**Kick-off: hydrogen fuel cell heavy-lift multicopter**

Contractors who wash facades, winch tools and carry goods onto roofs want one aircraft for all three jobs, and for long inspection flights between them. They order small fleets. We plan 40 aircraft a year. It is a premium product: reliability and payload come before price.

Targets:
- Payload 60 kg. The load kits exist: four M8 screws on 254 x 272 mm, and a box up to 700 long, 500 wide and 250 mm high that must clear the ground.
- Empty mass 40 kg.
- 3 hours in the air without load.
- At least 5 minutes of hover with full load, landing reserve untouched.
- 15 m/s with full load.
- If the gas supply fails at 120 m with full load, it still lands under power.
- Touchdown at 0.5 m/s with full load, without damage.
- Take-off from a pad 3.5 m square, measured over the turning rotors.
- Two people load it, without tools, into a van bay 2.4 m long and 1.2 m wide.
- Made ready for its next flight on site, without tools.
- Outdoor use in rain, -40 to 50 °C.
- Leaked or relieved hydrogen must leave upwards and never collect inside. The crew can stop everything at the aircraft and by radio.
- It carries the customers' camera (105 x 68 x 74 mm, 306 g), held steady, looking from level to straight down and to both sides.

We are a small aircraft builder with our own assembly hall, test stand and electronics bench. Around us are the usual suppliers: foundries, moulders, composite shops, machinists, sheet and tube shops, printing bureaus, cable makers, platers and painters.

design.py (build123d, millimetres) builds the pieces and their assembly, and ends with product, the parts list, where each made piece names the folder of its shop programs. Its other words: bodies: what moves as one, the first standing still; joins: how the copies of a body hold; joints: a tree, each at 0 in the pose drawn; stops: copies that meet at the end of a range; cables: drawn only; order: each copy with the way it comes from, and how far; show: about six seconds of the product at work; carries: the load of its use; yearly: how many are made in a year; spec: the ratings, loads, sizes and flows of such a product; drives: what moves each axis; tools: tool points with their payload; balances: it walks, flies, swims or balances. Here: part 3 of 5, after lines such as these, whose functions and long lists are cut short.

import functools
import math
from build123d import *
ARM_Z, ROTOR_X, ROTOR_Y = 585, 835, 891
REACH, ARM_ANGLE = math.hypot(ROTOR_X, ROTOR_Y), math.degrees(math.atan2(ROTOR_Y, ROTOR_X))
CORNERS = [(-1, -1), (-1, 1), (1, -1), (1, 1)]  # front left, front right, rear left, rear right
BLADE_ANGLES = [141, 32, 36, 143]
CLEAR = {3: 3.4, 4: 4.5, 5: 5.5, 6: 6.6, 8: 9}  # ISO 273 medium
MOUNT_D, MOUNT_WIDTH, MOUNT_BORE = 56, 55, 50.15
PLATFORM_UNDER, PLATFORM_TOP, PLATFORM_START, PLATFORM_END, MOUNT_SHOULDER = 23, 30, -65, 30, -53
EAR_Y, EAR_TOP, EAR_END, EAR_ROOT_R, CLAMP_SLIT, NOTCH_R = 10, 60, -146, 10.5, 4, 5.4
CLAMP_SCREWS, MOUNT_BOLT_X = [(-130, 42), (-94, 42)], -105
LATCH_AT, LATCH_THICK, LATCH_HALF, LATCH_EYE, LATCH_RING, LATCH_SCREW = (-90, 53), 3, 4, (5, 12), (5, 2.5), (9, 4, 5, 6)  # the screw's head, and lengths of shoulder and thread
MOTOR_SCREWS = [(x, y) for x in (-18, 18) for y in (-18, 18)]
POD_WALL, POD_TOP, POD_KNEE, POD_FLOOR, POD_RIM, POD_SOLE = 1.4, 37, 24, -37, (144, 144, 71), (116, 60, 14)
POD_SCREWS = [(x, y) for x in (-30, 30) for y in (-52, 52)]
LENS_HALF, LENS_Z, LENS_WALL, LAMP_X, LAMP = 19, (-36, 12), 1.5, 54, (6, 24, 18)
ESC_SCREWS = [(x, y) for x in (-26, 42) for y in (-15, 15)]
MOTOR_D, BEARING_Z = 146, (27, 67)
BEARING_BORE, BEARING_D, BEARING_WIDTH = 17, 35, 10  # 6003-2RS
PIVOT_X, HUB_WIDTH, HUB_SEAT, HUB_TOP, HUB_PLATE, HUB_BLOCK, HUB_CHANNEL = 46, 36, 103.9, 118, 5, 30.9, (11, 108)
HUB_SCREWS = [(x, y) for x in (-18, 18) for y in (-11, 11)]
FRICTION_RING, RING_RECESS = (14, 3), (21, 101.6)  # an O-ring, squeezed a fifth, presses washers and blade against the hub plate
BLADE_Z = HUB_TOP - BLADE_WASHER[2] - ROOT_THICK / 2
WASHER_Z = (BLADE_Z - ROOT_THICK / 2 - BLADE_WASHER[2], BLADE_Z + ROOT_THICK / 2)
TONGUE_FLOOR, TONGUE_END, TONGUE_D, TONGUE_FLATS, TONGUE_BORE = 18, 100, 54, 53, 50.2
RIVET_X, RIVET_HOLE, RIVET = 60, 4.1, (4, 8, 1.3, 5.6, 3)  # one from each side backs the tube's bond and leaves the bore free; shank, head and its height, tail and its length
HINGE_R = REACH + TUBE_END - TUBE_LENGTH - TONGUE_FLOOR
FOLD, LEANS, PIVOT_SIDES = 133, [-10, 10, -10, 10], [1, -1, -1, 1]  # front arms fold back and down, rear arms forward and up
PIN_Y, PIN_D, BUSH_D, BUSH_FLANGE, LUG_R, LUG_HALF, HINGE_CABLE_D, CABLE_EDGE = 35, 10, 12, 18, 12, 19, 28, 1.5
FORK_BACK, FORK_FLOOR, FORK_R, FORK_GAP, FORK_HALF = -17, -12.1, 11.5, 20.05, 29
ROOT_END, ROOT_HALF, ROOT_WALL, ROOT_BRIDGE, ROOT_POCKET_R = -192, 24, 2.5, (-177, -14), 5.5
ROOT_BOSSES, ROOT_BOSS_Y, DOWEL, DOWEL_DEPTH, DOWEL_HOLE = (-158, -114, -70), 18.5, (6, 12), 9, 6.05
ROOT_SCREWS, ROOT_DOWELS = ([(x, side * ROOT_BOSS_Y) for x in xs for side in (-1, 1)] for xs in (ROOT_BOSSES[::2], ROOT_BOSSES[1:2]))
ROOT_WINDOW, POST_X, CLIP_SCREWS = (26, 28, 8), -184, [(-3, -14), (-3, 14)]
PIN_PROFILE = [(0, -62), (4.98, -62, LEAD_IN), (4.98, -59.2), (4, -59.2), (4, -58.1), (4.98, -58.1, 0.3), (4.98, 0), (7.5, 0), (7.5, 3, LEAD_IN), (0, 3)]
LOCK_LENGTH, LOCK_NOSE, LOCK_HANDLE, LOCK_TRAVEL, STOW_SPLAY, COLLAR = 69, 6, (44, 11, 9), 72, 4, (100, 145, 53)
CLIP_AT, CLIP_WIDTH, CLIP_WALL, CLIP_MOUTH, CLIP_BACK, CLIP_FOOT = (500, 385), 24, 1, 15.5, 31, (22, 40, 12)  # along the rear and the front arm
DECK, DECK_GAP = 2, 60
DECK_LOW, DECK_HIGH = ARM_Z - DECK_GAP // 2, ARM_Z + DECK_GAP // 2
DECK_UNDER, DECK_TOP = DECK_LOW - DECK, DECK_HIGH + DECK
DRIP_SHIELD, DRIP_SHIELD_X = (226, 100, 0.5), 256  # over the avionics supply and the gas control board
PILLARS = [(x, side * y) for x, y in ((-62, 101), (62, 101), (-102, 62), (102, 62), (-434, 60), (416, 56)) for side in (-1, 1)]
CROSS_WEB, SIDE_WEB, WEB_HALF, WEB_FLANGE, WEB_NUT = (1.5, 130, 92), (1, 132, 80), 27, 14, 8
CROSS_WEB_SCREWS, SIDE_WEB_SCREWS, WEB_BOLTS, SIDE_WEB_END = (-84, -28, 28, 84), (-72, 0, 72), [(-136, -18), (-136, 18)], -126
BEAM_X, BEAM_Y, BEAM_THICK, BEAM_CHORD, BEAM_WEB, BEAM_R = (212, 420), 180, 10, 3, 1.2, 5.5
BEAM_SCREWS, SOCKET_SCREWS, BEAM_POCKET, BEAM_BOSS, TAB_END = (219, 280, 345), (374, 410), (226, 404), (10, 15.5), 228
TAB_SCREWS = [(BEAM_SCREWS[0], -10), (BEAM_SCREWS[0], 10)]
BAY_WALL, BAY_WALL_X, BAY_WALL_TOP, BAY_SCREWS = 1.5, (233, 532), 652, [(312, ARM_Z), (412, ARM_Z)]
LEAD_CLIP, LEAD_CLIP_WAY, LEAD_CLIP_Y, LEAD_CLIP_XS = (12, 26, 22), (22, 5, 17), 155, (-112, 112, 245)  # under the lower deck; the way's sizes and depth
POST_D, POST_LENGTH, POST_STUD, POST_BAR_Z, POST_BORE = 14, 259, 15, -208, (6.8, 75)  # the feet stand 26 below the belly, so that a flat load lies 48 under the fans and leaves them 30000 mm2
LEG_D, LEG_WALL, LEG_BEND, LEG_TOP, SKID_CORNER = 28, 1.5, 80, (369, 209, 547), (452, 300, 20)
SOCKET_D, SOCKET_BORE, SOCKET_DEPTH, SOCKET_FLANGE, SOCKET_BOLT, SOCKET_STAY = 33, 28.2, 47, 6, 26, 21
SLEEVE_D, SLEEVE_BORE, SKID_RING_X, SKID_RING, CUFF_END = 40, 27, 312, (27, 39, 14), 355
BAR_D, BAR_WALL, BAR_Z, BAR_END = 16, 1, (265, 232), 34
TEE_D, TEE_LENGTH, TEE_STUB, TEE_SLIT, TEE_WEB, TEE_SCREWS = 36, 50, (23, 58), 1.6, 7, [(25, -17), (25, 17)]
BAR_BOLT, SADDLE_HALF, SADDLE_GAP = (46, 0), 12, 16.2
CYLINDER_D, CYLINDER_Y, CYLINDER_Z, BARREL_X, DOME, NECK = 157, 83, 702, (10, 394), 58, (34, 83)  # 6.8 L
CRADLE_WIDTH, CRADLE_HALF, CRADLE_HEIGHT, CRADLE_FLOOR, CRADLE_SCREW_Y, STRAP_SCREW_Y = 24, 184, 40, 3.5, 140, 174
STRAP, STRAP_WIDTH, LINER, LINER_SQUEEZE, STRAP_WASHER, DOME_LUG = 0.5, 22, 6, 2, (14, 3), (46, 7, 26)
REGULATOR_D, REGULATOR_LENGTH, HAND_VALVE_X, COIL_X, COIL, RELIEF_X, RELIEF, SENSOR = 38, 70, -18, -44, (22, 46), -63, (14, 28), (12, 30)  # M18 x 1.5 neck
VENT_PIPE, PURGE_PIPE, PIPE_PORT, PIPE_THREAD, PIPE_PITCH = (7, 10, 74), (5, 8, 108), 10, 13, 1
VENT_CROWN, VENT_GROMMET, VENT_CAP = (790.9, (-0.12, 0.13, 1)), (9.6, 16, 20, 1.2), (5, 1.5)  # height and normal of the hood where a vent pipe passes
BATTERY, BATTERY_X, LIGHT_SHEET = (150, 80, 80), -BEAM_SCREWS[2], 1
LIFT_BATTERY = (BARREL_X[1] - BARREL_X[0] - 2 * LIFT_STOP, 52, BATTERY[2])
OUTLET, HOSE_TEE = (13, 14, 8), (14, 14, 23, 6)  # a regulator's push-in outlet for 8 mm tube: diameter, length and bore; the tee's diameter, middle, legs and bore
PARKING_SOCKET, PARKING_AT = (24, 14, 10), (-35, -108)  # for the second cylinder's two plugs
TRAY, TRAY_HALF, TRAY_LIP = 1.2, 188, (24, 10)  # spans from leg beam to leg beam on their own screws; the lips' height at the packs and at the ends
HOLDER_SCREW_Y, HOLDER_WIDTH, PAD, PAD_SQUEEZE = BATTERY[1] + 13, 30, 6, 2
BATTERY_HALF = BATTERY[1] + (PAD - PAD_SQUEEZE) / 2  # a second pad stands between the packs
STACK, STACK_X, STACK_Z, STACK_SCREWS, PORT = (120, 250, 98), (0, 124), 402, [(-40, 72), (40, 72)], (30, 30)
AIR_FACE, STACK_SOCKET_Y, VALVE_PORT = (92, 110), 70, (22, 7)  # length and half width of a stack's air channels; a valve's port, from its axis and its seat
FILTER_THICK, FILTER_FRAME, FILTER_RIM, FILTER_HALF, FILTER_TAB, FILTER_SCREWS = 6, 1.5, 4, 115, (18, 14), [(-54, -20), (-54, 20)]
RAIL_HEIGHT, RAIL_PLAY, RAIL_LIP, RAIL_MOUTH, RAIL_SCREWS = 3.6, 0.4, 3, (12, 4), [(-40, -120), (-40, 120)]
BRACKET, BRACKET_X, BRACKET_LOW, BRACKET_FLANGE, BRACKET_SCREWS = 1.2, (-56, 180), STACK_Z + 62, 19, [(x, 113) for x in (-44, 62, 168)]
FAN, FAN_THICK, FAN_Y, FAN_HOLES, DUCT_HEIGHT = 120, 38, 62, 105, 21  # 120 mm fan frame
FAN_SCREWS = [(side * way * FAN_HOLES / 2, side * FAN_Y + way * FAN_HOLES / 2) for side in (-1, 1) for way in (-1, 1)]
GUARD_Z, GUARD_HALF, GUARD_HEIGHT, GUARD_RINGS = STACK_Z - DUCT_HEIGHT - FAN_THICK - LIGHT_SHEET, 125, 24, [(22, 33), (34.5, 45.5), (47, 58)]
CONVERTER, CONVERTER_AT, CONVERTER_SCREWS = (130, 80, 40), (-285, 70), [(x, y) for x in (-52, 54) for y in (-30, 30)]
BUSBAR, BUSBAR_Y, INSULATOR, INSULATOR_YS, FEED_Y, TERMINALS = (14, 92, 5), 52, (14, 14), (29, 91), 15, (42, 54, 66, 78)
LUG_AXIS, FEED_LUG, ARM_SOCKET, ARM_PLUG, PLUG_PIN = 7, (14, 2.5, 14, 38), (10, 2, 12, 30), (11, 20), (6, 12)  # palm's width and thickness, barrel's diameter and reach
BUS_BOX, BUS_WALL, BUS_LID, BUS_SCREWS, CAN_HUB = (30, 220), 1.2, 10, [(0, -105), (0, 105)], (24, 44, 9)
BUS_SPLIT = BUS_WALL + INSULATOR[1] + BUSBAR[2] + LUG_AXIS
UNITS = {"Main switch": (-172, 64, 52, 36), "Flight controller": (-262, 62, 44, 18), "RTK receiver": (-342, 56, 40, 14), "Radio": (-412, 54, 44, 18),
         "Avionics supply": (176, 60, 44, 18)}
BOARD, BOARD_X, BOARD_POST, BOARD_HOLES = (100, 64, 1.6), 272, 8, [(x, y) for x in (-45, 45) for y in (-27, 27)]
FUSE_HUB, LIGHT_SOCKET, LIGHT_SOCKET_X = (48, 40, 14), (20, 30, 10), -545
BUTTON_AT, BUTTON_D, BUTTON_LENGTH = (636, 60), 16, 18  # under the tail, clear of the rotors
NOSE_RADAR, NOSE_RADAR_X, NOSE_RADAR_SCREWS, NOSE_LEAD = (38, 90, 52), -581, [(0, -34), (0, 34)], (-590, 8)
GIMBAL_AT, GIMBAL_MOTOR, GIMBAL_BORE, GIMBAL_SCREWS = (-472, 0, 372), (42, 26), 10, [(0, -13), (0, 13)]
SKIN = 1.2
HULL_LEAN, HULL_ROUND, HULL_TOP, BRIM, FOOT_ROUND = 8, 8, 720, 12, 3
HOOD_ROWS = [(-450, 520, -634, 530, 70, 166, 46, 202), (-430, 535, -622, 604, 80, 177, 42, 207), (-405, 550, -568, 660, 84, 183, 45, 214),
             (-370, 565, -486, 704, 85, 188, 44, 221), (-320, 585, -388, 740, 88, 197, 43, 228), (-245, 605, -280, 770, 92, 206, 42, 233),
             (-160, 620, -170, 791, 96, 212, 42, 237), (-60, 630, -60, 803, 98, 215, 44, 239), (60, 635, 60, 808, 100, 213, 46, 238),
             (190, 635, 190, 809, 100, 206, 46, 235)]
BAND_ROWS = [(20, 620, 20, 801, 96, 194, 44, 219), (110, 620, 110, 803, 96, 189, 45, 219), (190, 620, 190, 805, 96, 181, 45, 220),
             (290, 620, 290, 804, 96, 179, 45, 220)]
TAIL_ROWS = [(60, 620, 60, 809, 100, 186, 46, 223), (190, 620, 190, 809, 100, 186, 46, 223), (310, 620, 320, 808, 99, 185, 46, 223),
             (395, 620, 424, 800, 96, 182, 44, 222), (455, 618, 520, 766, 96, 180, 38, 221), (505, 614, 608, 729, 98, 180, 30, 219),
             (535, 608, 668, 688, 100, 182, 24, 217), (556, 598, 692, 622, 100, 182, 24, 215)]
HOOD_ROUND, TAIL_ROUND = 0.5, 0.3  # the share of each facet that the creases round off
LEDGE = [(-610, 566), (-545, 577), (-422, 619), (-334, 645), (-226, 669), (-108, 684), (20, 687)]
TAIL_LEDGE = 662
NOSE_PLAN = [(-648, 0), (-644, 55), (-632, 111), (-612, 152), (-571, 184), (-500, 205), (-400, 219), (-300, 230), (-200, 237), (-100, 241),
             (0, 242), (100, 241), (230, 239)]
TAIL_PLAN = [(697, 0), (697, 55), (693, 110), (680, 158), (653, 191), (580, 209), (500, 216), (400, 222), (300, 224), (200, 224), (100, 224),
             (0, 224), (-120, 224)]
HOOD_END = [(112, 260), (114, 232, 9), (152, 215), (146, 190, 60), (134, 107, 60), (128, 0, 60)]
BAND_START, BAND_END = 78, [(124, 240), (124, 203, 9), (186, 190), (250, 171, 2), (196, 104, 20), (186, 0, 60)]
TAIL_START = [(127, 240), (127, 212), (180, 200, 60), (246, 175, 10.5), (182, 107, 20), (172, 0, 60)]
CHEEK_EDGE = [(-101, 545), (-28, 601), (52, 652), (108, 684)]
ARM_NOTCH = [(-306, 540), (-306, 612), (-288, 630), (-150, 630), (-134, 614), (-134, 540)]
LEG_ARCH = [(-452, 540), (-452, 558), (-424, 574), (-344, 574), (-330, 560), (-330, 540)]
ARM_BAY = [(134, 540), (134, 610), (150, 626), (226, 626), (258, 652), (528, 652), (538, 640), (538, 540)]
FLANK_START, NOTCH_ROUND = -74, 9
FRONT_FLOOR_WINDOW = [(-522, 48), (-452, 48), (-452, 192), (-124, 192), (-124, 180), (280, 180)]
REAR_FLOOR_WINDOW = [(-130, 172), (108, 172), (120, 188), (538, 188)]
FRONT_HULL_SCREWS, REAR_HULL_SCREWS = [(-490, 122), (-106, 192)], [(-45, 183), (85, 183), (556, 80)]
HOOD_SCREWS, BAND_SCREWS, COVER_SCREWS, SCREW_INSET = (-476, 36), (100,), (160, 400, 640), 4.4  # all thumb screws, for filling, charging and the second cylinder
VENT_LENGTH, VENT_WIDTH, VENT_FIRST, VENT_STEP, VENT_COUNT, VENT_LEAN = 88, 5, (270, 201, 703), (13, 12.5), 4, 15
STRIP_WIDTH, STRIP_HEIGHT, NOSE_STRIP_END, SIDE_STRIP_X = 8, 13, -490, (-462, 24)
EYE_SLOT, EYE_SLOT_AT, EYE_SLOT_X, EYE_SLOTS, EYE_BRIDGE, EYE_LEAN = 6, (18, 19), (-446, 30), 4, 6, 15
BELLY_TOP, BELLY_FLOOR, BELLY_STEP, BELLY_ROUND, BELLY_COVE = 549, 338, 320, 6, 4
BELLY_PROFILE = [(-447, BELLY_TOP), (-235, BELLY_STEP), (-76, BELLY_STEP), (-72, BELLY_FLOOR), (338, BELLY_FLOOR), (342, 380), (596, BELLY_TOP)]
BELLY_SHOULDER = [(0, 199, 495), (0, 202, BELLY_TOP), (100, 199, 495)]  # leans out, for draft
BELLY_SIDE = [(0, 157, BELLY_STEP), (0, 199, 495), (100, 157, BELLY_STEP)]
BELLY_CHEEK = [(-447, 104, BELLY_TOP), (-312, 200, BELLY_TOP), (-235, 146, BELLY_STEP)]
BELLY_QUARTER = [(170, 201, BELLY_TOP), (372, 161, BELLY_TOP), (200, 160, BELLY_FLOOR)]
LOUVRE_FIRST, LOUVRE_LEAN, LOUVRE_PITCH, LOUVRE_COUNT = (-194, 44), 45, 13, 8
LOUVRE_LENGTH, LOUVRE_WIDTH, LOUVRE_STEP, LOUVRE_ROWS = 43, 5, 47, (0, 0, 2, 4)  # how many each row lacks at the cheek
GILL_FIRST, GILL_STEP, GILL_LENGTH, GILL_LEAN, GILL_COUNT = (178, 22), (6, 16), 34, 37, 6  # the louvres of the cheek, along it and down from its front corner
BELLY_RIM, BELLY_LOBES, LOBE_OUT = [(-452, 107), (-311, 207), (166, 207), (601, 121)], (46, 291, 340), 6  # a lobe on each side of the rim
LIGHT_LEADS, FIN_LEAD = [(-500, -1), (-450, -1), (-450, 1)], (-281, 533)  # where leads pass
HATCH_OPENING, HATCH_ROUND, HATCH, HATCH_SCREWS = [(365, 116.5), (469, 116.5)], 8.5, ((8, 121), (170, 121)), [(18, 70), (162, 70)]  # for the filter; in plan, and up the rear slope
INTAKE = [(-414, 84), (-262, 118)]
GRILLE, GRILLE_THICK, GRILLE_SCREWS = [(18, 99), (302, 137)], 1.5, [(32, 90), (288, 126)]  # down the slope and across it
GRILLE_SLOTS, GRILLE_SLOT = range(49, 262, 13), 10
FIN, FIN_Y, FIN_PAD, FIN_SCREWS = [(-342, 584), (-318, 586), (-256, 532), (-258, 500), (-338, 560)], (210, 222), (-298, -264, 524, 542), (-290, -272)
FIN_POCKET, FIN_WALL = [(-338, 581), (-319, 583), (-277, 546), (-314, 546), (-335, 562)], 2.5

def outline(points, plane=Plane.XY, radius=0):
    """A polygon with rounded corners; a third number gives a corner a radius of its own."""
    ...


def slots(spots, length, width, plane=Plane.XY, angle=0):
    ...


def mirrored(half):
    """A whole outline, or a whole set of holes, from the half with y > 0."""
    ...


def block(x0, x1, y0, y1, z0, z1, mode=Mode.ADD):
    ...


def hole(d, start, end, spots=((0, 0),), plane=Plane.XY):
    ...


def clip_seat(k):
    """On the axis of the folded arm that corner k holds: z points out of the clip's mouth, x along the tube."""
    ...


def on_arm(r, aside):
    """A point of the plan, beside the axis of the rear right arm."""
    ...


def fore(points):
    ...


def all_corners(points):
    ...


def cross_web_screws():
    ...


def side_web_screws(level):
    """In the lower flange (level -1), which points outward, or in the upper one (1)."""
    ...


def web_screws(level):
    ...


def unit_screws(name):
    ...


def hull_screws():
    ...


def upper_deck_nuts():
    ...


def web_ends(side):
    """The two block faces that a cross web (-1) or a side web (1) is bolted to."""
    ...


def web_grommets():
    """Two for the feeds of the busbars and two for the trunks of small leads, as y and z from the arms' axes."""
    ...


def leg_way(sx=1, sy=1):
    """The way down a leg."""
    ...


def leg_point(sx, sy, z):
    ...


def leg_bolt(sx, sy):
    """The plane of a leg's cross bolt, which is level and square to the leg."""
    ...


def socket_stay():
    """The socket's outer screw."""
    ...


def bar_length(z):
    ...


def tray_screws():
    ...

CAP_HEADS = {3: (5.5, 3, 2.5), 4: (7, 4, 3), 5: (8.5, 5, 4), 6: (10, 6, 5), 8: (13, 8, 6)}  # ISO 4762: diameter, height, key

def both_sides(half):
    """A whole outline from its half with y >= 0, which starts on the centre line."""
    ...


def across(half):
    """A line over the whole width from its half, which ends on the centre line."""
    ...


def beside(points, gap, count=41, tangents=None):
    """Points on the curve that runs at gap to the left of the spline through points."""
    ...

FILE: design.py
def arch(row, rounding, wall):
    """One section of a cover: crown, shoulder and side facets with rounded creases, drawn in by wall."""
    foot_x, foot_z, crown_x, crown_z, crown, shoulder, drop, foot = row
    up = Vector(crown_x - foot_x, 0, crown_z - foot_z)
    corners = [Vector(-crown, up.length), Vector(crown, up.length), Vector(shoulder, up.length - drop), Vector(foot, 0)]
    edges, last = [], Vector(0, up.length)
    for a, b, c in (corners[:3], corners[1:]):
        start, end = b + (a - b) * rounding, b + (c - b) * rounding
        edges += [Edge.make_line(last, start)] if (start - last).length > 0.01 else []
        edges.append(Edge.make_bezier(start, b, end))
        last = end
    half = Wire([*edges, Edge.make_line(last, corners[-1])])
    spots = [half @ (k / 12) + (half % (k / 12)).cross(Vector(0, 0, wall)) for k in range(13)]
    points = [Vector(foot_x, y, foot_z) + up.normalized() * h for y, h in [(-p.X, p.Y) for p in spots[:0:-1]] + [(p.X, p.Y) for p in spots]]
    return Wire([Edge.make_spline(points, parameters=list(range(25))), Edge.make_line(points[-1], points[0])])


def faired(rows):
    """The rows with one more between each two, on a cubic through their neighbours."""
    ends = [[3 * a - 3 * b + c for a, b, c in zip(*three)] for three in (rows[:3], rows[:-4:-1])]
    padded = [ends[0], *rows, ends[1]]
    middles = [[(9 * (b + c) - a - d) / 16 for a, b, c, d in zip(*padded[n:n + 4])] for n in range(len(rows) - 1)]
    return [row for pair in zip(rows, middles) for row in pair] + [rows[-1]]


def dome(rows, rounding, wall=0):
    return Solid.make_loft([arch(row, rounding, wall) for row in faired(rows)])


@functools.cache
def under_ledge(lift=0, floor=500):
    """All that lies under the hood's parting line, raised by lift."""
    line = beside(LEDGE, lift, 15, [(1, 0, 0), (1, 0, 0)])
    with BuildPart() as prism:
        with BuildSketch(Plane.XZ):
            with BuildLine():
                Spline(*line, tangents=((1, 0), (1, 0)))
                Polyline(line[-1], (260, line[-1][1]), (260, floor), (-720, floor), (-720, line[0][1]), line[0])
            make_face()
        extrude(amount=310, both=True)
    return prism.part


def slab(z0, z1, x0=-760, x1=760, half=310):
    return Solid.make_box(x1 - x0, 2 * half, z1 - z0, Plane((x0, -half, z0)))


def closed(points, z):
    """A spline through points at height z, closed by a straight line."""
    spots = [Vector(x, y, z) for x, y in points]
    return Wire([Edge.make_spline(spots, parameters=list(range(len(spots)))), Edge.make_line(spots[-1], spots[0])])


def plan_line(half, inset):
    return beside(both_sides(half), inset * math.copysign(1, half[0][0]))


def plan_prism(half, inset=0):
    return Solid.extrude(Face(closed(plan_line(half, inset), 480)), (0, 0, 360))


def upright(points):
    return Solid.extrude(outline(points, Plane.XY.offset(470)).face(), (0, 0, 380))


def sideways(points, radius=0):
    """A side profile (x, z), drawn through the whole width."""
    with BuildPart() as prism:
        extrude(outline(points, Plane.XZ, radius), 300, both=True)
    return prism.part


@functools.cache
def ledge_line():
    return beside(LEDGE, 0, 200, [(1, 0, 0), (1, 0, 0)])


def ledge_height(x):
    line = ledge_line()
    (x0, z0), (x1, z1) = next(((a, b) for a, b in zip(line, line[1:]) if b[0] >= x), line[-2:])
    return z0 + (z1 - z0) * min(max((x - x0) / (x1 - x0), 0), 1)


def hull_body(half, height, wall=0):
    """A boat hull whose leaning side meets the flange BRIM inside its outline; height(x) is that of the flange."""
    lean, rim = math.tan(math.radians(HULL_LEAN)), plan_line(half, 0)
    inward = [(Vector(*b) - Vector(*a)) for a, b in zip(rim, plan_line(half, 1))]
    heights = [height(x) for x, _ in rim]
    rings = [closed([tuple(Vector(*p) + n * (BRIM - SKIN + (h - z) * lean + wall))[:2] for p, n, h in zip(rim, inward, heights)], z) for z in (DECK_LOW + wall, HULL_TOP + wall)]
    body = Solid.make_loft(rings, ruled=True)
    return body.fillet(HULL_ROUND - wall, [body.faces().sort_by(Axis.Z)[0].edges().sort_by(SortBy.LENGTH)[-1]])


def blended(form, wall):
    """Rounds the crease between wall and flange."""
    crease = [e for e in form.edges() if e.geom_type == GeomType.BSPLINE and e.bounding_box().size.X > 100 and abs(e.center().Y) < 245 and e.center().Z > DECK_LOW + HULL_ROUND + 1]
    return form.fillet(FOOT_ROUND + wall, crease)


@functools.cache
def hood_form(wall):
    """The hood as it lies on its tool: the outside for 0, the tool for SKIN."""
    return blended(under_ledge(SKIN - wall, 500 - wall) + dome(HOOD_ROWS, HOOD_ROUND, wall), wall)


@functools.cache
def band_form(wall):
    return blended(slab(600 - wall, TAIL_LEDGE + SKIN - wall, -20, 330) + dome(BAND_ROWS, TAIL_ROUND, wall), wall)


@functools.cache
def tail_form(wall):
    return blended(slab(580 - wall, TAIL_LEDGE + SKIN - wall, 20, 760) + dome(TAIL_ROWS, TAIL_ROUND, wall), wall)


@functools.cache
def front_hull_form(wall):
    return blended(slab(520, 740 + wall, -710, 250, 300) - under_ledge(wall - SKIN) + hull_body(NOSE_PLAN, ledge_height, wall), wall)


@functools.cache
def rear_hull_form(wall):
    return blended(slab(TAIL_LEDGE - SKIN + wall, 740 + wall, -150, 760) + hull_body(TAIL_PLAN, lambda x: TAIL_LEDGE, wall), wall)


def hood_trim():
    return upright([(-700, 260), *across(HOOD_END), (-700, -260)])


def band_trim():
    return upright([(BAND_START, 240), *across(BAND_END), (BAND_START, -240)])


def tail_trim():
    return upright([(740, 240), *across(TAIL_START), (740, -240)])


def facet(points, side=1):
    """The plane through three points of the right side, or its mirror image; its z points out of the body."""
    a, b, c = (Vector(x, side * y, z) for x, y, z in points)
    normal = (b - a).cross(c - a).normalized()
    normal *= math.copysign(1, normal.Y * side)
    return Plane(a, x_dir=(Vector(1, 0, 0) - normal * normal.X), z_dir=normal)


def sharp(solid, edge, degrees=30):
    """Whether edge is an outside edge whose faces turn by more than degrees."""
    a, b = (face for face in solid.faces() if any(edge.is_same(other) for other in face.edges()))
    return a.normal_at().get_angle(b.normal_at()) > degrees and not solid.is_inside(edge.center() + (a.normal_at() - b.normal_at()) * 0.5)


@functools.cache
def belly_form(wall):
    """The belly as it lies on its tool, with the sheet round its rim."""
    (x0, z0), (x1, z1), step, step_top, heel, heel_top, (x3, z3) = BELLY_PROFILE
    top, flange = BELLY_TOP + 15, BELLY_TOP - SKIN + wall
    with BuildPart() as body:
        with BuildSketch(Plane.XZ) as profile:
            Polygon((x0 + (x0 - x1) * 15 / (z0 - z1), top), *BELLY_PROFILE[1:-1], (x3 + (x3 - heel_top[0]) * 15 / (z3 - heel_top[1]), top), align=None)
            if wall:
                offset(amount=-wall, kind=Kind.INTERSECTION)
            fillet([profile.vertices().sort_by_distance((*cove, 0))[0] for cove in (step_top, heel_top)], BELLY_COVE + wall)
        extrude(amount=230, both=True)
        for points in (BELLY_SHOULDER, BELLY_SIDE, BELLY_CHEEK, BELLY_QUARTER):
            for side in (1, -1):
                split(bisect_by=facet(points, side).offset(-wall), keep=Keep.BOTTOM)
        fillet([edge for edge in body.edges() if edge.center().Z < BELLY_TOP and sharp(body.part, edge)], BELLY_ROUND - wall)
        add(slab(flange, top + 10 + wall, -530, 690, 290))
        fillet([edge for edge in body.edges() if abs(edge.center().Z - flange) < 0.01 and edge.bounding_box().size.Y < 500 and abs(edge.center().Y) < 250], FOOT_ROUND + wall)
    return body.part


def rim_point(side, along, out):
    a, b = Vector(*BELLY_RIM[side]), Vector(*BELLY_RIM[side + 1])
    way = (b - a).normalized()
    return tuple(a + way * along + Vector(-way.Y, way.X) * out)[:2]


def belly_screws():
    return [rim_point(side, along, LOBE_OUT) for side, along in enumerate(BELLY_LOBES)]


def belly_rim():
    half = []
    for side, along in enumerate(BELLY_LOBES):
        half += [BELLY_RIM[side], *[rim_point(side, along + step, out) for step, out in ((-22, 0), (-8, 2 * LOBE_OUT), (8, 2 * LOBE_OUT), (22, 0))]]
    return outline(mirrored([*half, BELLY_RIM[-1]]), Plane.XY.offset(BELLY_STEP - 5), 10.5)


def purge_outlets():
    """In plan; the first stack's is on the left."""
    return [(x + side * PORT[0], -side * (STACK[1] / 2 + VALVE_PORT[1])) for x, side in zip(STACK_X, (1, -1))]


def fan_opening():
    """Round the fan guard, with a bay for each purge pipe and each rear payload post."""
    post, middle, half = on_arm(HINGE_R + POST_X, 0), sum(STACK_X) / 2, GUARD_HALF + 1.5

    def edge(pipe):
        bays = [p for x, y, room in ((pipe[0], abs(pipe[1]), 8), (*post, 9)) for p in ((x - room, half, 3), (x - room, y + room, 6), (x + room, y + room, 6), (x + room, half, 3))]
        return [(middle - half, half, 3.2), *bays, (middle + half, half, 3.2)]

    left, right = map(edge, purge_outlets())
    return right + [(x, -y, radius) for x, y, radius in left[::-1]]


def tail_plane():
    """The belly's rear slope: x runs up it, z points out."""
    (x0, z0), (x1, z1) = BELLY_PROFILE[-2:]
    return Plane((x0, 0, z0), x_dir=(x1 - x0, 0, z1 - z0), z_dir=(z1 - z0, 0, x0 - x1))


def slope_plane():
    """The belly's front face: x runs down it, z points out."""
    (x0, z0), (x1, z1) = BELLY_PROFILE[:2]
    return Plane((x0, 0, z0), x_dir=(x1 - x0, 0, z1 - z0), z_dir=(z1 - z0, 0, x0 - x1))


def side_plane(point, lean, side):
    """A plane on the right or left side, whose top leans outward by lean: x runs aft, y up on the left side and down on the right."""
    return Plane((point[0], side * point[1], point[2]), x_dir=(1, 0, 0), z_dir=(0, side * math.cos(math.radians(lean)), -math.sin(math.radians(lean))))


def louvre_lean():
    (_, y0, z0), (_, y1, z1), _ = BELLY_SIDE
    return math.degrees(math.atan2(y1 - y0, z1 - z0))


def louvres(side):
    """Their plane, their middles, their length and their angle."""
    (x, up), lean = LOUVRE_FIRST, math.radians(LOUVRE_LEAN)
    spots = [(x + n * LOUVRE_PITCH - row * LOUVRE_STEP * math.sin(lean), -side * (up + row * LOUVRE_STEP * math.cos(lean))) for row, first in enumerate(LOUVRE_ROWS) for n in range(first, LOUVRE_COUNT)]
    return side_plane(BELLY_SIDE[0], louvre_lean(), side), spots, LOUVRE_LENGTH, -side * (90 + LOUVRE_LEAN)


def gills(side):
    spots = [(GILL_FIRST[0] + n * GILL_STEP[0], side * (GILL_FIRST[1] + n * GILL_STEP[1])) for n in range(GILL_COUNT)]
    return facet(BELLY_CHEEK, side), spots, GILL_LENGTH, side * GILL_LEAN


def vents(side):
    return side_plane(VENT_FIRST, -VENT_LEAN, side), [(n * VENT_STEP[0], -side * n * VENT_STEP[1]) for n in range(VENT_COUNT)], 0


def flange_screws(half, stations, height):
    """Where screws pass through a pair of flanges: planes on the parting face, with x along the rim."""
    rim, planes = beside(both_sides(half), SCREW_INSET * math.copysign(1, half[0][0]), 601), []
    for station in stations:
        n = min((n for n, p in enumerate(rim) if p[1] > 0), key=lambda n: abs(rim[n][0] - station))
        (x, y), along = rim[n], Vector(*rim[n + 1]) - Vector(*rim[n - 1])
        slope = (height(x + 2) - height(x - 2)) / 4
        planes += [Plane((x, side * y, height(x)), x_dir=(along.X, side * along.Y, slope * along.X), z_dir=(-slope, 0, 1)) for side in (-1, 1)]
    return planes


@functools.cache
def hood_screws():
    return flange_screws(NOSE_PLAN, HOOD_SCREWS, ledge_height)


@functools.cache
def tail_screws(stations):
    return flange_screws(TAIL_PLAN, stations, lambda x: TAIL_LEDGE)


def fin_screws(side):
    """Planes on the outside of the belly's shoulder."""
    (_, y0, z0), (_, y1, z1), _ = BELLY_SHOULDER
    z = sum(FIN_PAD[2:]) / 2
    return [Plane((x, side * (y0 + (y1 - y0) * (z - z0) / (z1 - z0)), z), z_dir=facet(BELLY_SHOULDER, side).z_dir) for x in FIN_SCREWS]


def flange_holes(planes):
    for plane in planes:
        hole(CLEAR[3], -2 * SKIN, 2 * SKIN, plane=plane)


def light_lead_height(x):
    return ledge_height(x) + SKIN + STRIP_HEIGHT / 2 + 1


def vent_outlets():
    """Planes on the hood's crown, over the regulator's relief port and at its mirror image."""
    z, (nx, ny, nz) = VENT_CROWN
    return [Plane((BARREL_X[0] - NECK[1] + RELIEF_X, side * CYLINDER_Y, z), z_dir=(nx, side * ny, nz)) for side in (1, -1)]


def hood_rim(x, inset):
    """The half width of the hood's outline, drawn in by inset."""
    return min((p for p in beside(both_sides(NOSE_PLAN), -inset, 601) if p[1] > 0), key=lambda p: abs(p[0] - x))[1]


def eye_slots(side):
    """Their plane, which leans with the hood's wall, and start, middle and end of each centre line."""
    (x0, x1), gap, (inset, height) = EYE_SLOT_X, EYE_BRIDGE + EYE_SLOT, EYE_SLOT_AT
    plane, step = side_plane((0, max(y for _, y in NOSE_PLAN), LEDGE[-1][1]), -EYE_LEAN, side), (x1 - x0 + gap) / EYE_SLOTS
    stations = [[x0 + n * step + share * (step - gap) for share in (0, 0.5, 1)] for n in range(EYE_SLOTS)]
    return plane, [[tuple(plane.to_local_coords(Vector(x, side * hood_rim(x, inset), ledge_height(x) + height)))[:2] for x in three] for three in stations]


def cheek_inside(side):
    """A plane in the middle of the belly's cheek, whose z points inward."""
    cheek, middle = facet(BELLY_CHEEK, side), sum((Vector(x, side * y, z) for x, y, z in BELLY_CHEEK), Vector()) / 3
    return Plane(middle, x_dir=cheek.x_dir, z_dir=-cheek.z_dir).offset(SKIN)


def make_hood():
    with BuildPart() as hood:
        add(hood_form(0))
        add(plan_prism(NOSE_PLAN), mode=Mode.INTERSECT)
        add(hood_trim(), mode=Mode.INTERSECT)
        add(hood_form(SKIN), mode=Mode.SUBTRACT)
        flange_holes(hood_screws())
        for plane, lines in map(eye_slots, (-1, 1)):
            with BuildSketch(plane):
                for points in lines:
                    SlotArc(Edge.make_three_point_arc(*points), EYE_SLOT)
            extrude(amount=-80, mode=Mode.SUBTRACT)
        for plane in vent_outlets():
            hole(VENT_GROMMET[1], -3 * SKIN, 2 * SKIN, plane=plane)
        for x, side in LIGHT_LEADS:
            hole(CLEAR[3], 0, -side * NOSE_PLAN[-1][1], [(x, light_lead_height(x))], Plane.XZ)
    return hood.part


def make_vent_band():
    with BuildPart() as band:
        add(band_form(0))
        add(band_trim(), mode=Mode.INTERSECT)
        add(plan_prism(TAIL_PLAN, 1), mode=Mode.INTERSECT)
        add(band_form(SKIN), mode=Mode.SUBTRACT)
        flange_holes(tail_screws(BAND_SCREWS))
    return band.part


def make_rear_cover():
    with BuildPart() as cover:
        add(tail_form(0))
        add(plan_prism(TAIL_PLAN), mode=Mode.INTERSECT)
        add(tail_trim(), mode=Mode.INTERSECT)
        add(tail_form(SKIN), mode=Mode.SUBTRACT)
        for plane, spots, angle in map(vents, (-1, 1)):
            extrude(slots(spots, VENT_LENGTH, VENT_WIDTH, plane, angle), 10, both=True, mode=Mode.SUBTRACT)
        flange_holes(tail_screws(COVER_SCREWS))
    return cover.part


def cheek_cut():
    return [*CHEEK_EDGE, (CHEEK_EDGE[-1][0], 760), (300, 760), (300, 540), (CHEEK_EDGE[0][0], 540)]


def floor_window(half):
    return outline(mirrored(half), Plane.XY.offset(DECK_LOW - 1), 5.5)


def make_front_hull():
    with BuildPart() as hull:
        add(front_hull_form(0))
        add(plan_prism(NOSE_PLAN), mode=Mode.INTERSECT)
        add(sideways(cheek_cut()), mode=Mode.SUBTRACT)
        add(front_hull_form(SKIN), mode=Mode.SUBTRACT)
        for notch in (ARM_NOTCH, LEG_ARCH):
            add(sideways(notch, NOTCH_ROUND), mode=Mode.SUBTRACT)
        extrude(floor_window(FRONT_FLOOR_WINDOW), 4, mode=Mode.SUBTRACT)
        flange_holes(hood_screws())
        hole(CLEAR[3], DECK_LOW - 1, DECK_LOW + 3, mirrored(FRONT_HULL_SCREWS))
        hole(CLEAR[4], DECK_LOW - 1, DECK_LOW + 3, [(NOSE_RADAR_X + x, y) for x, y in NOSE_RADAR_SCREWS])
        hole(NOSE_LEAD[1], DECK_LOW - 1, DECK_LOW + 3, [(NOSE_LEAD[0], 0)])
    return hull.part


def make_rear_hull():
    with BuildPart() as hull:
        add(rear_hull_form(0))
        add(plan_prism(TAIL_PLAN), mode=Mode.INTERSECT)
        split(bisect_by=Plane.YZ.offset(FLANK_START))
        add(rear_hull_form(SKIN), mode=Mode.SUBTRACT)
        add(sideways(ARM_BAY, NOTCH_ROUND), mode=Mode.SUBTRACT)
        extrude(floor_window(REAR_FLOOR_WINDOW), 4, mode=Mode.SUBTRACT)
        flange_holes(tail_screws(BAND_SCREWS + COVER_SCREWS))
        hole(CLEAR[3], DECK_LOW - 1, DECK_LOW + 3, mirrored(REAR_HULL_SCREWS))
        hole(BUTTON_D + 0.5, DECK_LOW - 1, DECK_LOW + 3, [BUTTON_AT])
    return hull.part


def make_belly():
    with BuildPart() as belly:
        add(belly_form(0))
        extrude(belly_rim(), 300, mode=Mode.INTERSECT)
        add(belly_form(SKIN), mode=Mode.SUBTRACT)
        extrude(outline(mirrored(INTAKE), Plane.XY.offset(BELLY_STEP), 12), BELLY_TOP - BELLY_STEP - 10, mode=Mode.SUBTRACT)
        extrude(outline(fan_opening(), Plane.XY.offset(BELLY_FLOOR - 1)), 4, mode=Mode.SUBTRACT)
        hole(POST_D + 3, BELLY_STEP - 1, BELLY_STEP + 3, mirrored(fore([on_arm(HINGE_R + POST_X, 0)])))
        extrude(outline(mirrored(HATCH_OPENING), Plane.XY.offset(BELLY_FLOOR), HATCH_ROUND), BELLY_TOP - BELLY_FLOOR - 10, mode=Mode.SUBTRACT)
        hole(CLEAR[3], -3, 3, mirrored(HATCH_SCREWS), tail_plane())
        hole(CLEAR[3], -FIN_Y[1], FIN_Y[1], [FIN_LEAD], Plane.XZ)
        hole(CLEAR[4], BELLY_TOP - 2, BELLY_TOP, mirrored(belly_screws()))
        hole(CLEAR[3], -3, 3, mirrored(GRILLE_SCREWS), slope_plane())
        for side in (-1, 1):
            for plane, spots, length, angle in (louvres(side), gills(side)):
                extrude(slots(spots, length, LOUVRE_WIDTH, plane, angle), 10, both=True, mode=Mode.SUBTRACT)
            flange_holes(fin_screws(side))
    return belly.part


def make_hatch():
    with BuildPart() as hatch:
        extrude(outline(mirrored(HATCH), radius=12), GRILLE_THICK)
        hole(CLEAR[3], 0, GRILLE_THICK, mirrored(HATCH_SCREWS))
    return hatch.part


def make_grille():
    (x0, y0), (x1, y1) = GRILLE
    with BuildPart() as grille:
        extrude(outline(mirrored(GRILLE), radius=8), GRILLE_THICK)
        for x in GRILLE_SLOTS:
            length = y0 + (y1 - y0) * (x - x0) / (x1 - x0) - 34
            extrude(slots(mirrored([(x, 4 + length / 2)]), length, GRILLE_SLOT, angle=90), GRILLE_THICK, mode=Mode.SUBTRACT)
        hole(CLEAR[3], 0, GRILLE_THICK, mirrored(GRILLE_SCREWS))
    return grille.part


@functools.cache
def make_mat(points, thickness, radius=2):
    with BuildPart() as mat:
        extrude(outline(points, radius=radius), thickness)
    return mat.part


def make_fin(side):
    (x0, x1, z0, z1), (inner, outer) = FIN_PAD, FIN_Y
    with BuildPart() as fin:
        extrude(outline(FIN, Plane.XZ.offset(-inner), 6), inner - outer)
        chamfer(fin.faces().sort_by(Axis.Y)[-1].edges(), 2)
        extrude(outline(FIN_POCKET, Plane.XZ.offset(-inner), 3), inner + FIN_WALL - outer, mode=Mode.SUBTRACT)
        block(x0, x1, inner - 12, inner + 2, z0, z1)
        split(bisect_by=facet(BELLY_SHOULDER))
        for plane in fin_screws(1):
            hole(2.3, -1, 11, plane=plane)
        hole(CLEAR[3], 0, -outer, [FIN_LEAD], Plane.XZ)
        if side < 0:
            mirror(about=Plane.XZ, mode=Mode.REPLACE)
    return fin.part


@functools.cache
def light_band():
    """All the way round the hood's flange."""
    with BuildPart() as band:
        add(plan_prism(NOSE_PLAN, 0.5))
        add(under_ledge(SKIN + STRIP_HEIGHT), mode=Mode.INTERSECT)
        add(plan_prism(NOSE_PLAN, 0.5 + STRIP_WIDTH), mode=Mode.SUBTRACT)
        add(under_ledge(SKIN, 490), mode=Mode.SUBTRACT)
    return band.part

def make_light_strip(x0, x1, y0, y1):
    with BuildPart() as strip:
        add(light_band())
        block(x0, x1, y0, y1, DECK_LOW, HULL_TOP, Mode.INTERSECT)
    return strip.part


# ================================================================ where everything stands
HEADINGS = [math.degrees(math.atan2(sy * ROTOR_Y, sx * ROTOR_X)) for sx, sy in CORNERS]
ROOTS = [Location((0, 0, ARM_Z), (0, 0, heading)) * Pos(HINGE_R, 0, 0) for heading in HEADINGS]
PODS = [root * Pos(REACH - HINGE_R, 0, 0) for root in ROOTS]
FORKS = [root * Rot(lean, 0, 0) for root, lean in zip(ROOTS, LEANS)]
PIVOTS = [fork * Pos(0, side * PIN_Y, 0) for fork, side in zip(FORKS, PIVOT_SIDES)]
LOCKS = [fork * Pos(0, -side * PIN_Y, 0) for fork, side in zip(FORKS, PIVOT_SIDES)]
ROTORS = [Location(pod.position, (0, 0, angle)) for pod, angle in zip(PODS, BLADE_ANGLES)]
BLADES = [rotor * Rot(0, 0, turn) * Pos(PIVOT_X, 0, 0) for rotor in ROTORS for turn in (0, 180)]
OVER = Rot(180, 0, 0)
CLIPS = [fork * Rot(90 + 90 * sx, 0, 0) * Pos(0, 0, FORK_HALF) for fork, (sx, _) in zip(FORKS, CORNERS)]
BUSBARS = [Rot(0, 0, turn) * Pos(0, BUSBAR_Y, DECK_LOW + BUS_WALL + INSULATOR[1]) for turn in (180, 0)]
INSULATORS = [(0, side * y) for side in (-1, 1) for y in INSULATOR_YS]


def folded(k):
    """The tongue of arm k when the arm is folded; y points the way it was moving."""
    return PIVOTS[k] * Rot(90 - 90 * PIVOT_SIDES[k], 0, 0) * Rot(0, 0, FOLD) * Pos(0, -PIN_Y, 0)


def at(frames, z=0, spots=((0, 0),), turn=Location()):
    """A place at each spot of each frame."""
    return [frame * Pos(x, y, z) * turn for frame in frames for x, y in spots]


def faces(frames, half, spots=((0, 0),), side=1):
    """Places on the face at -y (side 1) or +y (side -1), whose z points out of it; spots are (x, z)."""
    return [frame * Pos(x, -side * half, z) * Rot(90 * side, 0, 0) for frame in frames for x, z in spots]


def each_arm(*lists):
    """Joins lists that each hold the same number of places for every corner, corner by corner."""
    return [place for k in range(4) for places in lists for place in places[k * len(places) // 4:(k + 1) * len(places) // 4]]


HERE, GIMBAL, ENDS = [Location()], [Pos(*GIMBAL_AT)], [Rot(0, 0, turn) for turn in (0, 180)]
ROLL_AXIS, TILT_AXIS = [GIMBAL[0] * Plane.YZ.location], [GIMBAL[0] * Plane.XZ.location]
CRADLES = [Location((x, 0, DECK_TOP), (0, 0, turn)) for x, turn in zip(BARREL_X, (0, 180))]
STRAPS = at(CRADLES, CRADLE_HEIGHT, [(CRADLE_WIDTH / 2, 0)])
STACKS = [Location((x, 0, STACK_Z), (0, 0, turn)) for x, turn in zip(STACK_X, (0, 180))]  # back to back, their sockets outward
CONVERTERS = at(HERE, DECK_UNDER, mirrored([CONVERTER_AT]))
SOCKETS = [Location(leg_point(sx, sy, LEG_TOP[2]), (0, 0, 90 - 90 * sx)) for sx, sy in CORNERS]
LEG_BOLTS = [leg_bolt(sx, sy).location for sx, sy in CORNERS]
TEES = [Plane(leg_point(sx, sy, BAR_Z[sx > 0]), x_dir=(0, -sy, 0), z_dir=(-sx * leg_way().X, 0, -leg_way().Z)).location for sx, sy in CORNERS]
BARS = [tee * Pos(leg_point(1, 1, z).Y - bar_length(z) / 2, 0, 0) * Rot(0, 90, 0) for tee, z in zip(TEES[::2], BAR_Z)]
SKIDS = [end * Plane((0, *SKID_CORNER[1:]), x_dir=(0, 0, 1), z_dir=(1, 0, 0)).location for end in ENDS]
SKID_RINGS = [skid * Pos(0, 0, z) for skid in SKIDS for z in (-SKID_RING_X - SKID_RING[2], SKID_RING_X)]
BUS_TOP = DECK_LOW + BUS_SPLIT - LUG_AXIS
FEED_LUGS = [Location((0, side * FEED_Y, BUS_TOP), (0, 0, 180)) for side in (-1, 1)]
# Plus and minus of each arm; an arm takes the outer socket of the near bar and the inner socket of the far one.
ARM_SOCKETS = [Location((0, side * TERMINALS[(sx > 0) + 2 * (side == sy)], BUS_TOP), (0, 0, 90 - 90 * sx)) for sx, sy in CORNERS for side in (-1, 1)]
LATCHES, LATCH_REST = faces(PODS, EAR_Y, [LATCH_AT]), Vector(*CLAMP_SCREWS[0]) - Vector(*LATCH_AT)
LATCH_SWING = round(LATCH_REST.get_angle(Vector(0, 1)) - math.degrees(math.asin((LATCH_HALF + CAP_HEADS[5][0] / 2) / LATCH_REST.length)), 1)
SADDLES = at(CRADLES, CYLINDER_Z - DECK_TOP, mirrored([(0, CYLINDER_Y)]))
BATTERIES = at(HERE, DECK_TOP + TRAY, mirrored([(BATTERY_X, BATTERY[1] / 2 - BATTERY_HALF)]))
LIFT_PACK = [Location((sum(BARREL_X) / 2, -CYLINDER_Y, CYLINDER_Z - LIFT_BATTERY[2] / 2), (0, 0, 180))]  # its socket forward, under the hood
STRAP_TOP, HOLDER_TOP = CYLINDER_Z + CYLINDER_D / 2 + LINER - LINER_SQUEEZE + STRAP, DECK_TOP + TRAY + LIGHT_SHEET + BATTERY[2] + PAD - PAD_SQUEEZE
SIDES = (1, -1)  # where the first and the second stack have their hose, inlet valve and converter
FLANGES, HOOD_FLANGES = [plane.location for plane in tail_screws(BAND_SCREWS) + tail_screws(COVER_SCREWS)], [plane.location for plane in hood_screws()]
SLOPE, TAIL_SLOPE, HULL_FLOOR = [slope_plane().location], [tail_plane().location], DECK_LOW + SKIN
SEALS = [side_plane((0, TAIL_PLAN[-1][1] - BRIM + SKIN, TAIL_LEDGE), HULL_LEAN, side).location for side in (-1, 1)]
TRAYS = at(HERE, DECK_TOP, [(BATTERY_X, 0)])
BEAM_SPOTS = {1: all_corners([(BEAM_SCREWS[0], BEAM_Y)]) + mirrored([(x, BEAM_Y) for x in BEAM_SCREWS[1:] + SOCKET_SCREWS[1:]]), -1: all_corners([(x, BEAM_Y) for x in BEAM_SCREWS])}
WEBS = [end * Pos(0, 0, ARM_Z) for end in ENDS]
WEB_SEATS = {side: [web * face.location for web in WEBS for face in web_ends(side)] for side in (-1, 1)}
RELIEF_PORTS = at(HERE, CYLINDER_Z + RELIEF[1] - PIPE_PORT, [(BARREL_X[0] - NECK[1] + RELIEF_X, CYLINDER_Y)])


def web_nuts(t, lower, upper):
    """Inside the flanges of a pair of webs, web by web."""
    return [place for web in WEBS for place in at([web], t - DECK_GAP / 2, lower) + at([web], DECK_GAP / 2 - t, upper, OVER)]


PLACES = {
    "Lower deck": at(HERE, DECK_UNDER),
    "Upper deck": at(HERE, DECK_HIGH),
    "Drip shield": at(HERE, DECK_TOP, [(DRIP_SHIELD_X, 0)]),
    "Root block A": ROOTS[::2],
    "Root block B": ROOTS[1::2],
    "Root dowel": each_arm(at(ROOTS, DECK_GAP / 2 - DOWEL_DEPTH, ROOT_DOWELS), at(ROOTS, DOWEL_DEPTH - DECK_GAP / 2, ROOT_DOWELS, OVER)),
    "Leg beam": [Location((0, sy * BEAM_Y, ARM_Z), (0, 0, 90 - 90 * sx)) for sx, sy in CORNERS],
    "Lower deck screw, thread lock": at(ROOTS, DECK_UNDER - ARM_Z, ROOT_SCREWS, OVER) + at(HERE, DECK_UNDER, BEAM_SPOTS[-1], OVER),
    "Upper deck screw, thread lock": at(ROOTS, DECK_TOP - ARM_Z, ROOT_SCREWS) + at(HERE, DECK_TOP, BEAM_SPOTS[1]),
    "Cross web": WEBS,
    "Side web": WEBS,
    "Cross web nut": web_nuts(CROSS_WEB[0], cross_web_screws(), cross_web_screws()),
    "Side web nut": web_nuts(SIDE_WEB[0], side_web_screws(-1), side_web_screws(1)),
    "Web grommet": at([web * Plane.YZ.location for web in WEBS], CROSS_WEB[1], web_grommets()),
    "Web bolt": at(WEB_SEATS[-1], CROSS_WEB[0], WEB_BOLTS) + at(WEB_SEATS[1], SIDE_WEB[0], WEB_BOLTS),
    "Web bolt nut": at(WEB_SEATS[-1] + WEB_SEATS[1], -ROOT_WALL, WEB_BOLTS, OVER),
    "Tab screw, thread lock": [place for side in (1, -1) for place in faces(WEBS, CROSS_WEB[0] + BEAM_THICK / 2 - BEAM_Y, TAB_SCREWS, side)],
    "Lower web screw, thread lock": at(HERE, DECK_UNDER, web_screws(-1), OVER),
    "Upper web screw, thread lock": at(HERE, DECK_TOP, web_screws(1)),
    "Lead clip": at(HERE, DECK_UNDER, mirrored([(x, LEAD_CLIP_Y) for x in LEAD_CLIP_XS]), OVER),
    "Deck pillar": at(HERE, DECK_LOW, PILLARS),
    "Lower pillar screw, thread lock": at(HERE, DECK_UNDER, PILLARS, OVER),
    "Upper pillar screw, thread lock": at(HERE, DECK_TOP, PILLARS),
    "Deck nut": at(HERE, DECK_HIGH, upper_deck_nuts(), OVER),
    "Hull nut": at(HERE, DECK_UNDER, hull_screws(), OVER),
    "Payload post": at(ROOTS, DECK_UNDER - ARM_Z, [(POST_X, 0)]),
    "Stack buffer": at(ROOTS[2:], BRACKET_LOW + 2 - ARM_Z, [(POST_X, 0)]),
    "Bay wall": [Plane.XZ.offset(y).location for y in (BEAM_Y + BEAM_THICK / 2, -BEAM_Y - BEAM_THICK / 2 - BAY_WALL)],
    "Bay wall screw, nylon patch": [place for side in (1, -1) for place in faces(HERE, BEAM_Y + BEAM_THICK / 2 + BAY_WALL, BAY_SCREWS, side)],
    # landing gear
    "Leg frame": ENDS,
    "Leg socket A": SOCKETS[::3],
    "Leg socket B": SOCKETS[1:3],
    "Socket screw, thread lock": at(HERE, LEG_TOP[2], all_corners([(x, BEAM_Y) for x in SOCKET_SCREWS]), OVER),
    "Socket stay screw, thread lock": at(HERE, DECK_LOW, all_corners([socket_stay()])),
    "Leg bolt": at(LEG_BOLTS, SOCKET_D / 2),
    "Leg nut": at(LEG_BOLTS, -SOCKET_D / 2, turn=OVER),
    "Skid sleeve": at(SKIDS, -SKID_RING_X),
    "Skid ring": SKID_RINGS,
    "Skid cuff": [skid * Pos(0, 0, z) for skid in SKIDS for z in (-CUFF_END, SKID_RING_X + SKID_RING[2])],
    "Tee": TEES,
    "Tee screw": faces(TEES, TEE_WEB, TEE_SCREWS),
    "Tee nut": faces(TEES, TEE_WEB, TEE_SCREWS, -1),
    "Front crossbar": BARS[:1],
    "Rear crossbar": BARS[1:],
    "Crossbar bolt": faces(TEES, SADDLE_HALF, [BAR_BOLT]),
    "Crossbar nut": faces(TEES, SADDLE_HALF, [BAR_BOLT], -1),
    # arms
    "Tongue": FORKS,
    "Hinge bush": each_arm(at(FORKS, LUG_HALF, mirrored([(0, PIN_Y)])), at(FORKS, -LUG_HALF, mirrored([(0, PIN_Y)]), OVER)),
    "Hinge ring": [pivot * Pos(0, 0, side * (LUG_HALF + FORK_GAP) / 2) for pivot in PIVOTS for side in (-1, 1)],
    "Cable liner": [root * Plane.YZ.offset(0.2 - LUG_R).location for root in ROOTS],
    "Lead bush": [fork * Plane.YZ.offset(FORK_BACK - 2).location for fork in FORKS],
    "Hinge pin": at(PIVOTS, FORK_HALF),
    "Hinge pin clip": at(PIVOTS, FORK_HALF + PIN_PROFILE[4][1] - 1.05),
    "Lock pin": at(LOCKS[:2], FORK_HALF) + [lock * Location((0, 0, FORK_HALF), (0, 0, -heading)) for lock, heading in zip(LOCKS[2:], HEADINGS[2:])],  # the rear handles lie along the hull
    "Arm tube A": at(ROOTS[::2], 0, [(TONGUE_FLOOR, 0)]),
    "Arm tube B": at(ROOTS[1::2], 0, [(TONGUE_FLOOR, 0)]),
    "Arm collar": [root * Plane.YZ.offset(COLLAR[0]).location for root in ROOTS],
    "Tube rivet": each_arm(*[faces(FORKS, TONGUE_FLATS / 2, [(RIVET_X, 0)], side) for side in (1, -1)]),
    "Tube bolt": faces(PODS, MOUNT_WIDTH / 2, [(MOUNT_BOLT_X, 0)]),
    "Tube nut": faces(PODS, MOUNT_WIDTH / 2, [(MOUNT_BOLT_X, 0)], -1),
    "Front left clip bracket": CLIPS[:1],
    "Front right clip bracket": CLIPS[1:2],
    "Rear left clip bracket": CLIPS[2:3],
    "Rear right clip bracket": CLIPS[3:],
    "Clip bracket screw, thread lock": at(CLIPS, CLIP_FOOT[2], CLIP_SCREWS),
    "Arm clip": [clip_seat(k) for k in range(4)],
    "Arm clip screw": [clip_seat(k) * Pos(0, 0, CLIP_WALL - CLIP_BACK) for k in range(4)],
    # drives
    "Motor mount": PODS,
    "Clamp screw, thread lock": faces(PODS, EAR_Y, CLAMP_SCREWS),
    "Rotor latch": at(LATCHES, turn=Rot(0, 0, LATCH_SWING)),
    "Latch ring": at(LATCHES, (LATCH_THICK + LATCH_SCREW[2]) / 2),
    "Latch screw, thread lock": at(LATCHES, LATCH_SCREW[2]),
    "Motor base": PODS,
    "Motor screw, thread lock": at(PODS, PLATFORM_UNDER, MOTOR_SCREWS, OVER),
    "Motor stator": PODS,
    "Bearing outer ring": [pod * Pos(0, 0, z) for pod in PODS for z in BEARING_Z],
    "Bearing inner ring": [rotor * Pos(0, 0, z) for rotor in ROTORS for z in BEARING_Z],
    "Outer spacer": at(PODS, BEARING_Z[0] + BEARING_WIDTH),
    "Inner spacer": at(ROTORS, BEARING_Z[0] + BEARING_WIDTH),
    "Motor shaft": ROTORS,
    "Shaft nut, thread lock": at(ROTORS, BEARING_Z[0], turn=OVER),
    "Rotor cap": ROTORS,
    "Magnet ring": ROTORS,
    "Propeller hub": ROTORS,
    "Hub plate": at(ROTORS, HUB_TOP),
    "Hub screw, thread lock": at(ROTORS, HUB_TOP + HUB_PLATE, HUB_SCREWS),
    "Pivot bush": at(BLADES, RING_RECESS[1]),
    "Friction ring": at(BLADES, (RING_RECESS[1] + WASHER_Z[0]) / 2),
    "Blade washer": [blade * Pos(0, 0, z) for blade in BLADES for z in WASHER_Z],
    "Pivot screw, thread lock": at(BLADES, HUB_TOP + HUB_PLATE),
    "Blade CCW": at(BLADES[:2] + BLADES[6:], BLADE_Z),
    "Blade CW": at(BLADES[2:6], BLADE_Z),
    "Pod cover": PODS,
    "Pod screw, thread lock": at(PODS, POD_TOP - 4, POD_SCREWS, OVER),
    "Speed controller": PODS,
    "Controller screw, thread lock": at(PODS, POD_FLOOR, ESC_SCREWS, OVER),
    "Pod lamp": at(PODS, -26, [(LAMP_X + LAMP[0] / 2, 0)]),
    "Lamp lens": PODS,
    # hydrogen and power
    "Hydrogen cylinder": at(HERE, CYLINDER_Z, [(BARREL_X[0], CYLINDER_Y)]),
    "Regulator": at(HERE, CYLINDER_Z, [(BARREL_X[0] - NECK[1], CYLINDER_Y)]),
    "Hose tee": at(HERE, CYLINDER_Z, [(BARREL_X[0] - NECK[1] - REGULATOR_LENGTH - OUTLET[1], CYLINDER_Y)]),
    "Parking socket": at(HERE, DECK_TOP, [PARKING_AT]),
    "Vent pipe": RELIEF_PORTS,
    "Vent cap": at(RELIEF_PORTS, VENT_PIPE[2]),
    "Vent grommet": [vent_outlets()[0].offset(-SKIN).location],
    "Vent blank": [vent_outlets()[1].offset(-SKIN).location],
    "Cradle": CRADLES,
    "Cradle insert": at(STRAPS, 0, mirrored([(0, STRAP_SCREW_Y)])),
    "Cradle screw, thread lock": at(CRADLES, CRADLE_FLOOR, mirrored([(CRADLE_WIDTH / 2, CRADLE_SCREW_Y)])),
    "Saddle liner": SADDLES,
    "Dome liner": SADDLES,
    "Cylinder strap": STRAPS,
    "Strap liner": STRAPS,
    "Strap washer": at(STRAPS, STRAP, mirrored([(0, STRAP_SCREW_Y)])),
    "Strap screw": at(STRAPS, STRAP + STRAP_WASHER[1], mirrored([(0, STRAP_SCREW_Y)])),
    "Leak sensor": [Pos(BARREL_X[0] + CRADLE_WIDTH / 2, 0, STRAP_TOP)],
    "Battery": BATTERIES,
    "Lift battery": LIFT_PACK,
    "Battery collar": SADDLES[1:3],
    "Battery plug": BATTERIES + at(LIFT_PACK, 0, [((LIFT_BATTERY[0] - BATTERY[0]) / 2, 0)]),
    "Battery tray": TRAYS,
    "Tray nut": at(TRAYS, 0, mirrored([(0, HOLDER_SCREW_Y)]), OVER),
    "Tray screw, thread lock": at(TRAYS, TRAY, tray_screws()),
    "Battery holder": at(TRAYS, TRAY),
    "Battery pad": [Pos(BATTERY_X, 0, DECK_TOP + TRAY + BATTERY[2] - PAD_SQUEEZE),
                    Plane((BATTERY_X, BATTERY[1] - BATTERY_HALF, DECK_TOP + TRAY + BATTERY[2] / 2), x_dir=(0, 0, 1), z_dir=(0, 1, 0)).location],
    "Holder screw, thread lock": at(TRAYS, TRAY + LIGHT_SHEET, mirrored([(0, HOLDER_SCREW_Y)])),
    "Fuel cell stack": STACKS,
    "Stack plug": STACKS,
    "Stack bracket": [Pos(sum(BRACKET_X) / 2, 0, DECK_UNDER) * end * Pos(0, STACK[1] / 2, 0) for end in ENDS],
    "Bracket nut": at(HERE, DECK_UNDER - BRACKET, mirrored(BRACKET_SCREWS), OVER),
    "Bracket screw, thread lock": at(HERE, DECK_LOW, mirrored(BRACKET_SCREWS)),
    "Stack screw, thread lock": [place for side in (1, -1) for place in faces(STACKS, STACK[1] / 2 + BRACKET, STACK_SCREWS, side)],
    "Inlet valve": at(faces(STACKS, STACK[1] / 2, [PORT], -1), turn=Rot(0, 0, -90)),
    "Purge valve": at(faces(STACKS, STACK[1] / 2, [PORT]), turn=Rot(0, 0, -90)),
    "Purge pipe": at(HERE, STACK_Z + PORT[1] - VALVE_PORT[0] + PIPE_PORT, purge_outlets(), OVER),
    "Filter rails": at(HERE, STACK_Z + STACK[2]),
    "Rail screw, nylon patch": at(STACKS, STACK[2] + RAIL_HEIGHT, RAIL_SCREWS),
    "Filter frame": at(HERE, STACK_Z + STACK[2]),
    "Intake filter": at(HERE, STACK_Z + STACK[2] + FILTER_FRAME),
    "Filter screw": at(STACKS[1:], STACK[2] + FILTER_FRAME, FILTER_SCREWS),
    "Fan duct": at(STACKS, -DUCT_HEIGHT),
    "Stack fan": at(STACKS, -DUCT_HEIGHT - FAN_THICK, mirrored([(0, -FAN_Y)])),
    "Fan guard": at(HERE, GUARD_Z, [(sum(STACK_X) / 2, 0)]),
    "Fan screw, thread lock": at(STACKS, GUARD_Z - STACK_Z, FAN_SCREWS, OVER),
    "Converter": CONVERTERS,
    "Converter screw, thread lock": at(CONVERTERS, DECK, CONVERTER_SCREWS),
    "Busbar": BUSBARS,
    "Bus tray": at(HERE, DECK_LOW),
    "Bus lid": at(HERE, DECK_LOW + BUS_SPLIT + BUS_LID, turn=OVER),
    "Bus lid screw": at(HERE, DECK_LOW + BUS_SPLIT + 2, BUS_SCREWS),
    "CAN hub": at(HERE, DECK_LOW + BUS_SPLIT + BUS_LID),
    "Insulator": at(HERE, DECK_LOW + BUS_WALL, INSULATORS),
    "Insulator screw, thread lock": at(HERE, DECK_UNDER, INSULATORS, OVER),
    "Busbar screw, thread lock": at(HERE, BUS_TOP, INSULATORS),
    "Cable lug": FEED_LUGS,
    "Lug screw, thread lock": at(FEED_LUGS, FEED_LUG[1]),
    "Arm socket": ARM_SOCKETS,
    "Arm plug": ARM_SOCKETS,
    "Terminal screw, thread lock": at(ARM_SOCKETS, ARM_SOCKET[1]),
    **{name: at(HERE, DECK_LOW, [(sizes[0], 0)]) for name, sizes in UNITS.items()},
    "Avionics screw, thread lock": at(HERE, DECK_UNDER, [(UNITS[name][0] + x, y) for name in UNITS for x, y in unit_screws(name)], OVER),
    "Fuse hub": at(HERE, DECK_LOW + UNITS["RTK receiver"][3], [(UNITS["RTK receiver"][0], 0)]),
    "Light socket": at(HERE, HULL_FLOOR, [(LIGHT_SOCKET_X, 0)]),
    "Gas control board": at(HERE, DECK_UNDER + BOARD_POST, [(BOARD_X, 0)]),
    "Board standoff": at([Pos(BOARD_X, 0, 0)], DECK_UNDER, BOARD_HOLES),
    "Board screw, thread lock": at([Pos(BOARD_X, 0, 0)], DECK_UNDER + BOARD_POST + BOARD[2], BOARD_HOLES),
    "Power button": at(HERE, DECK_LOW, [BUTTON_AT]),
    "Button nut, nylon patch": at(HERE, HULL_FLOOR, [BUTTON_AT]),
    "Satellite antenna": [Pos(BATTERY_X, 0, HOLDER_TOP), Pos(BARREL_X[1] - CRADLE_WIDTH / 2, 0, STRAP_TOP)],
    "Radio antenna": [cheek_inside(side).location for side in (-1, 1)],
    "Nose radar": at(HERE, DECK_UNDER, [(NOSE_RADAR_X, 0)]),
    "Nose radar screw, nylon patch": at([Pos(NOSE_RADAR_X, 0, 0)], HULL_FLOOR, NOSE_RADAR_SCREWS),
    # covers
    **dict.fromkeys(("Hood", "Vent band", "Rear cover", "Front hull", "Rear hull", "Belly", "Left fin", "Right fin", "Nose light", "Left light", "Right light"), HERE),
    "Cover screw": at(FLANGES, SKIN),
    "Cover nut plate": at(FLANGES, -SKIN, turn=OVER),
    "Hood screw": at(HOOD_FLANGES, SKIN),
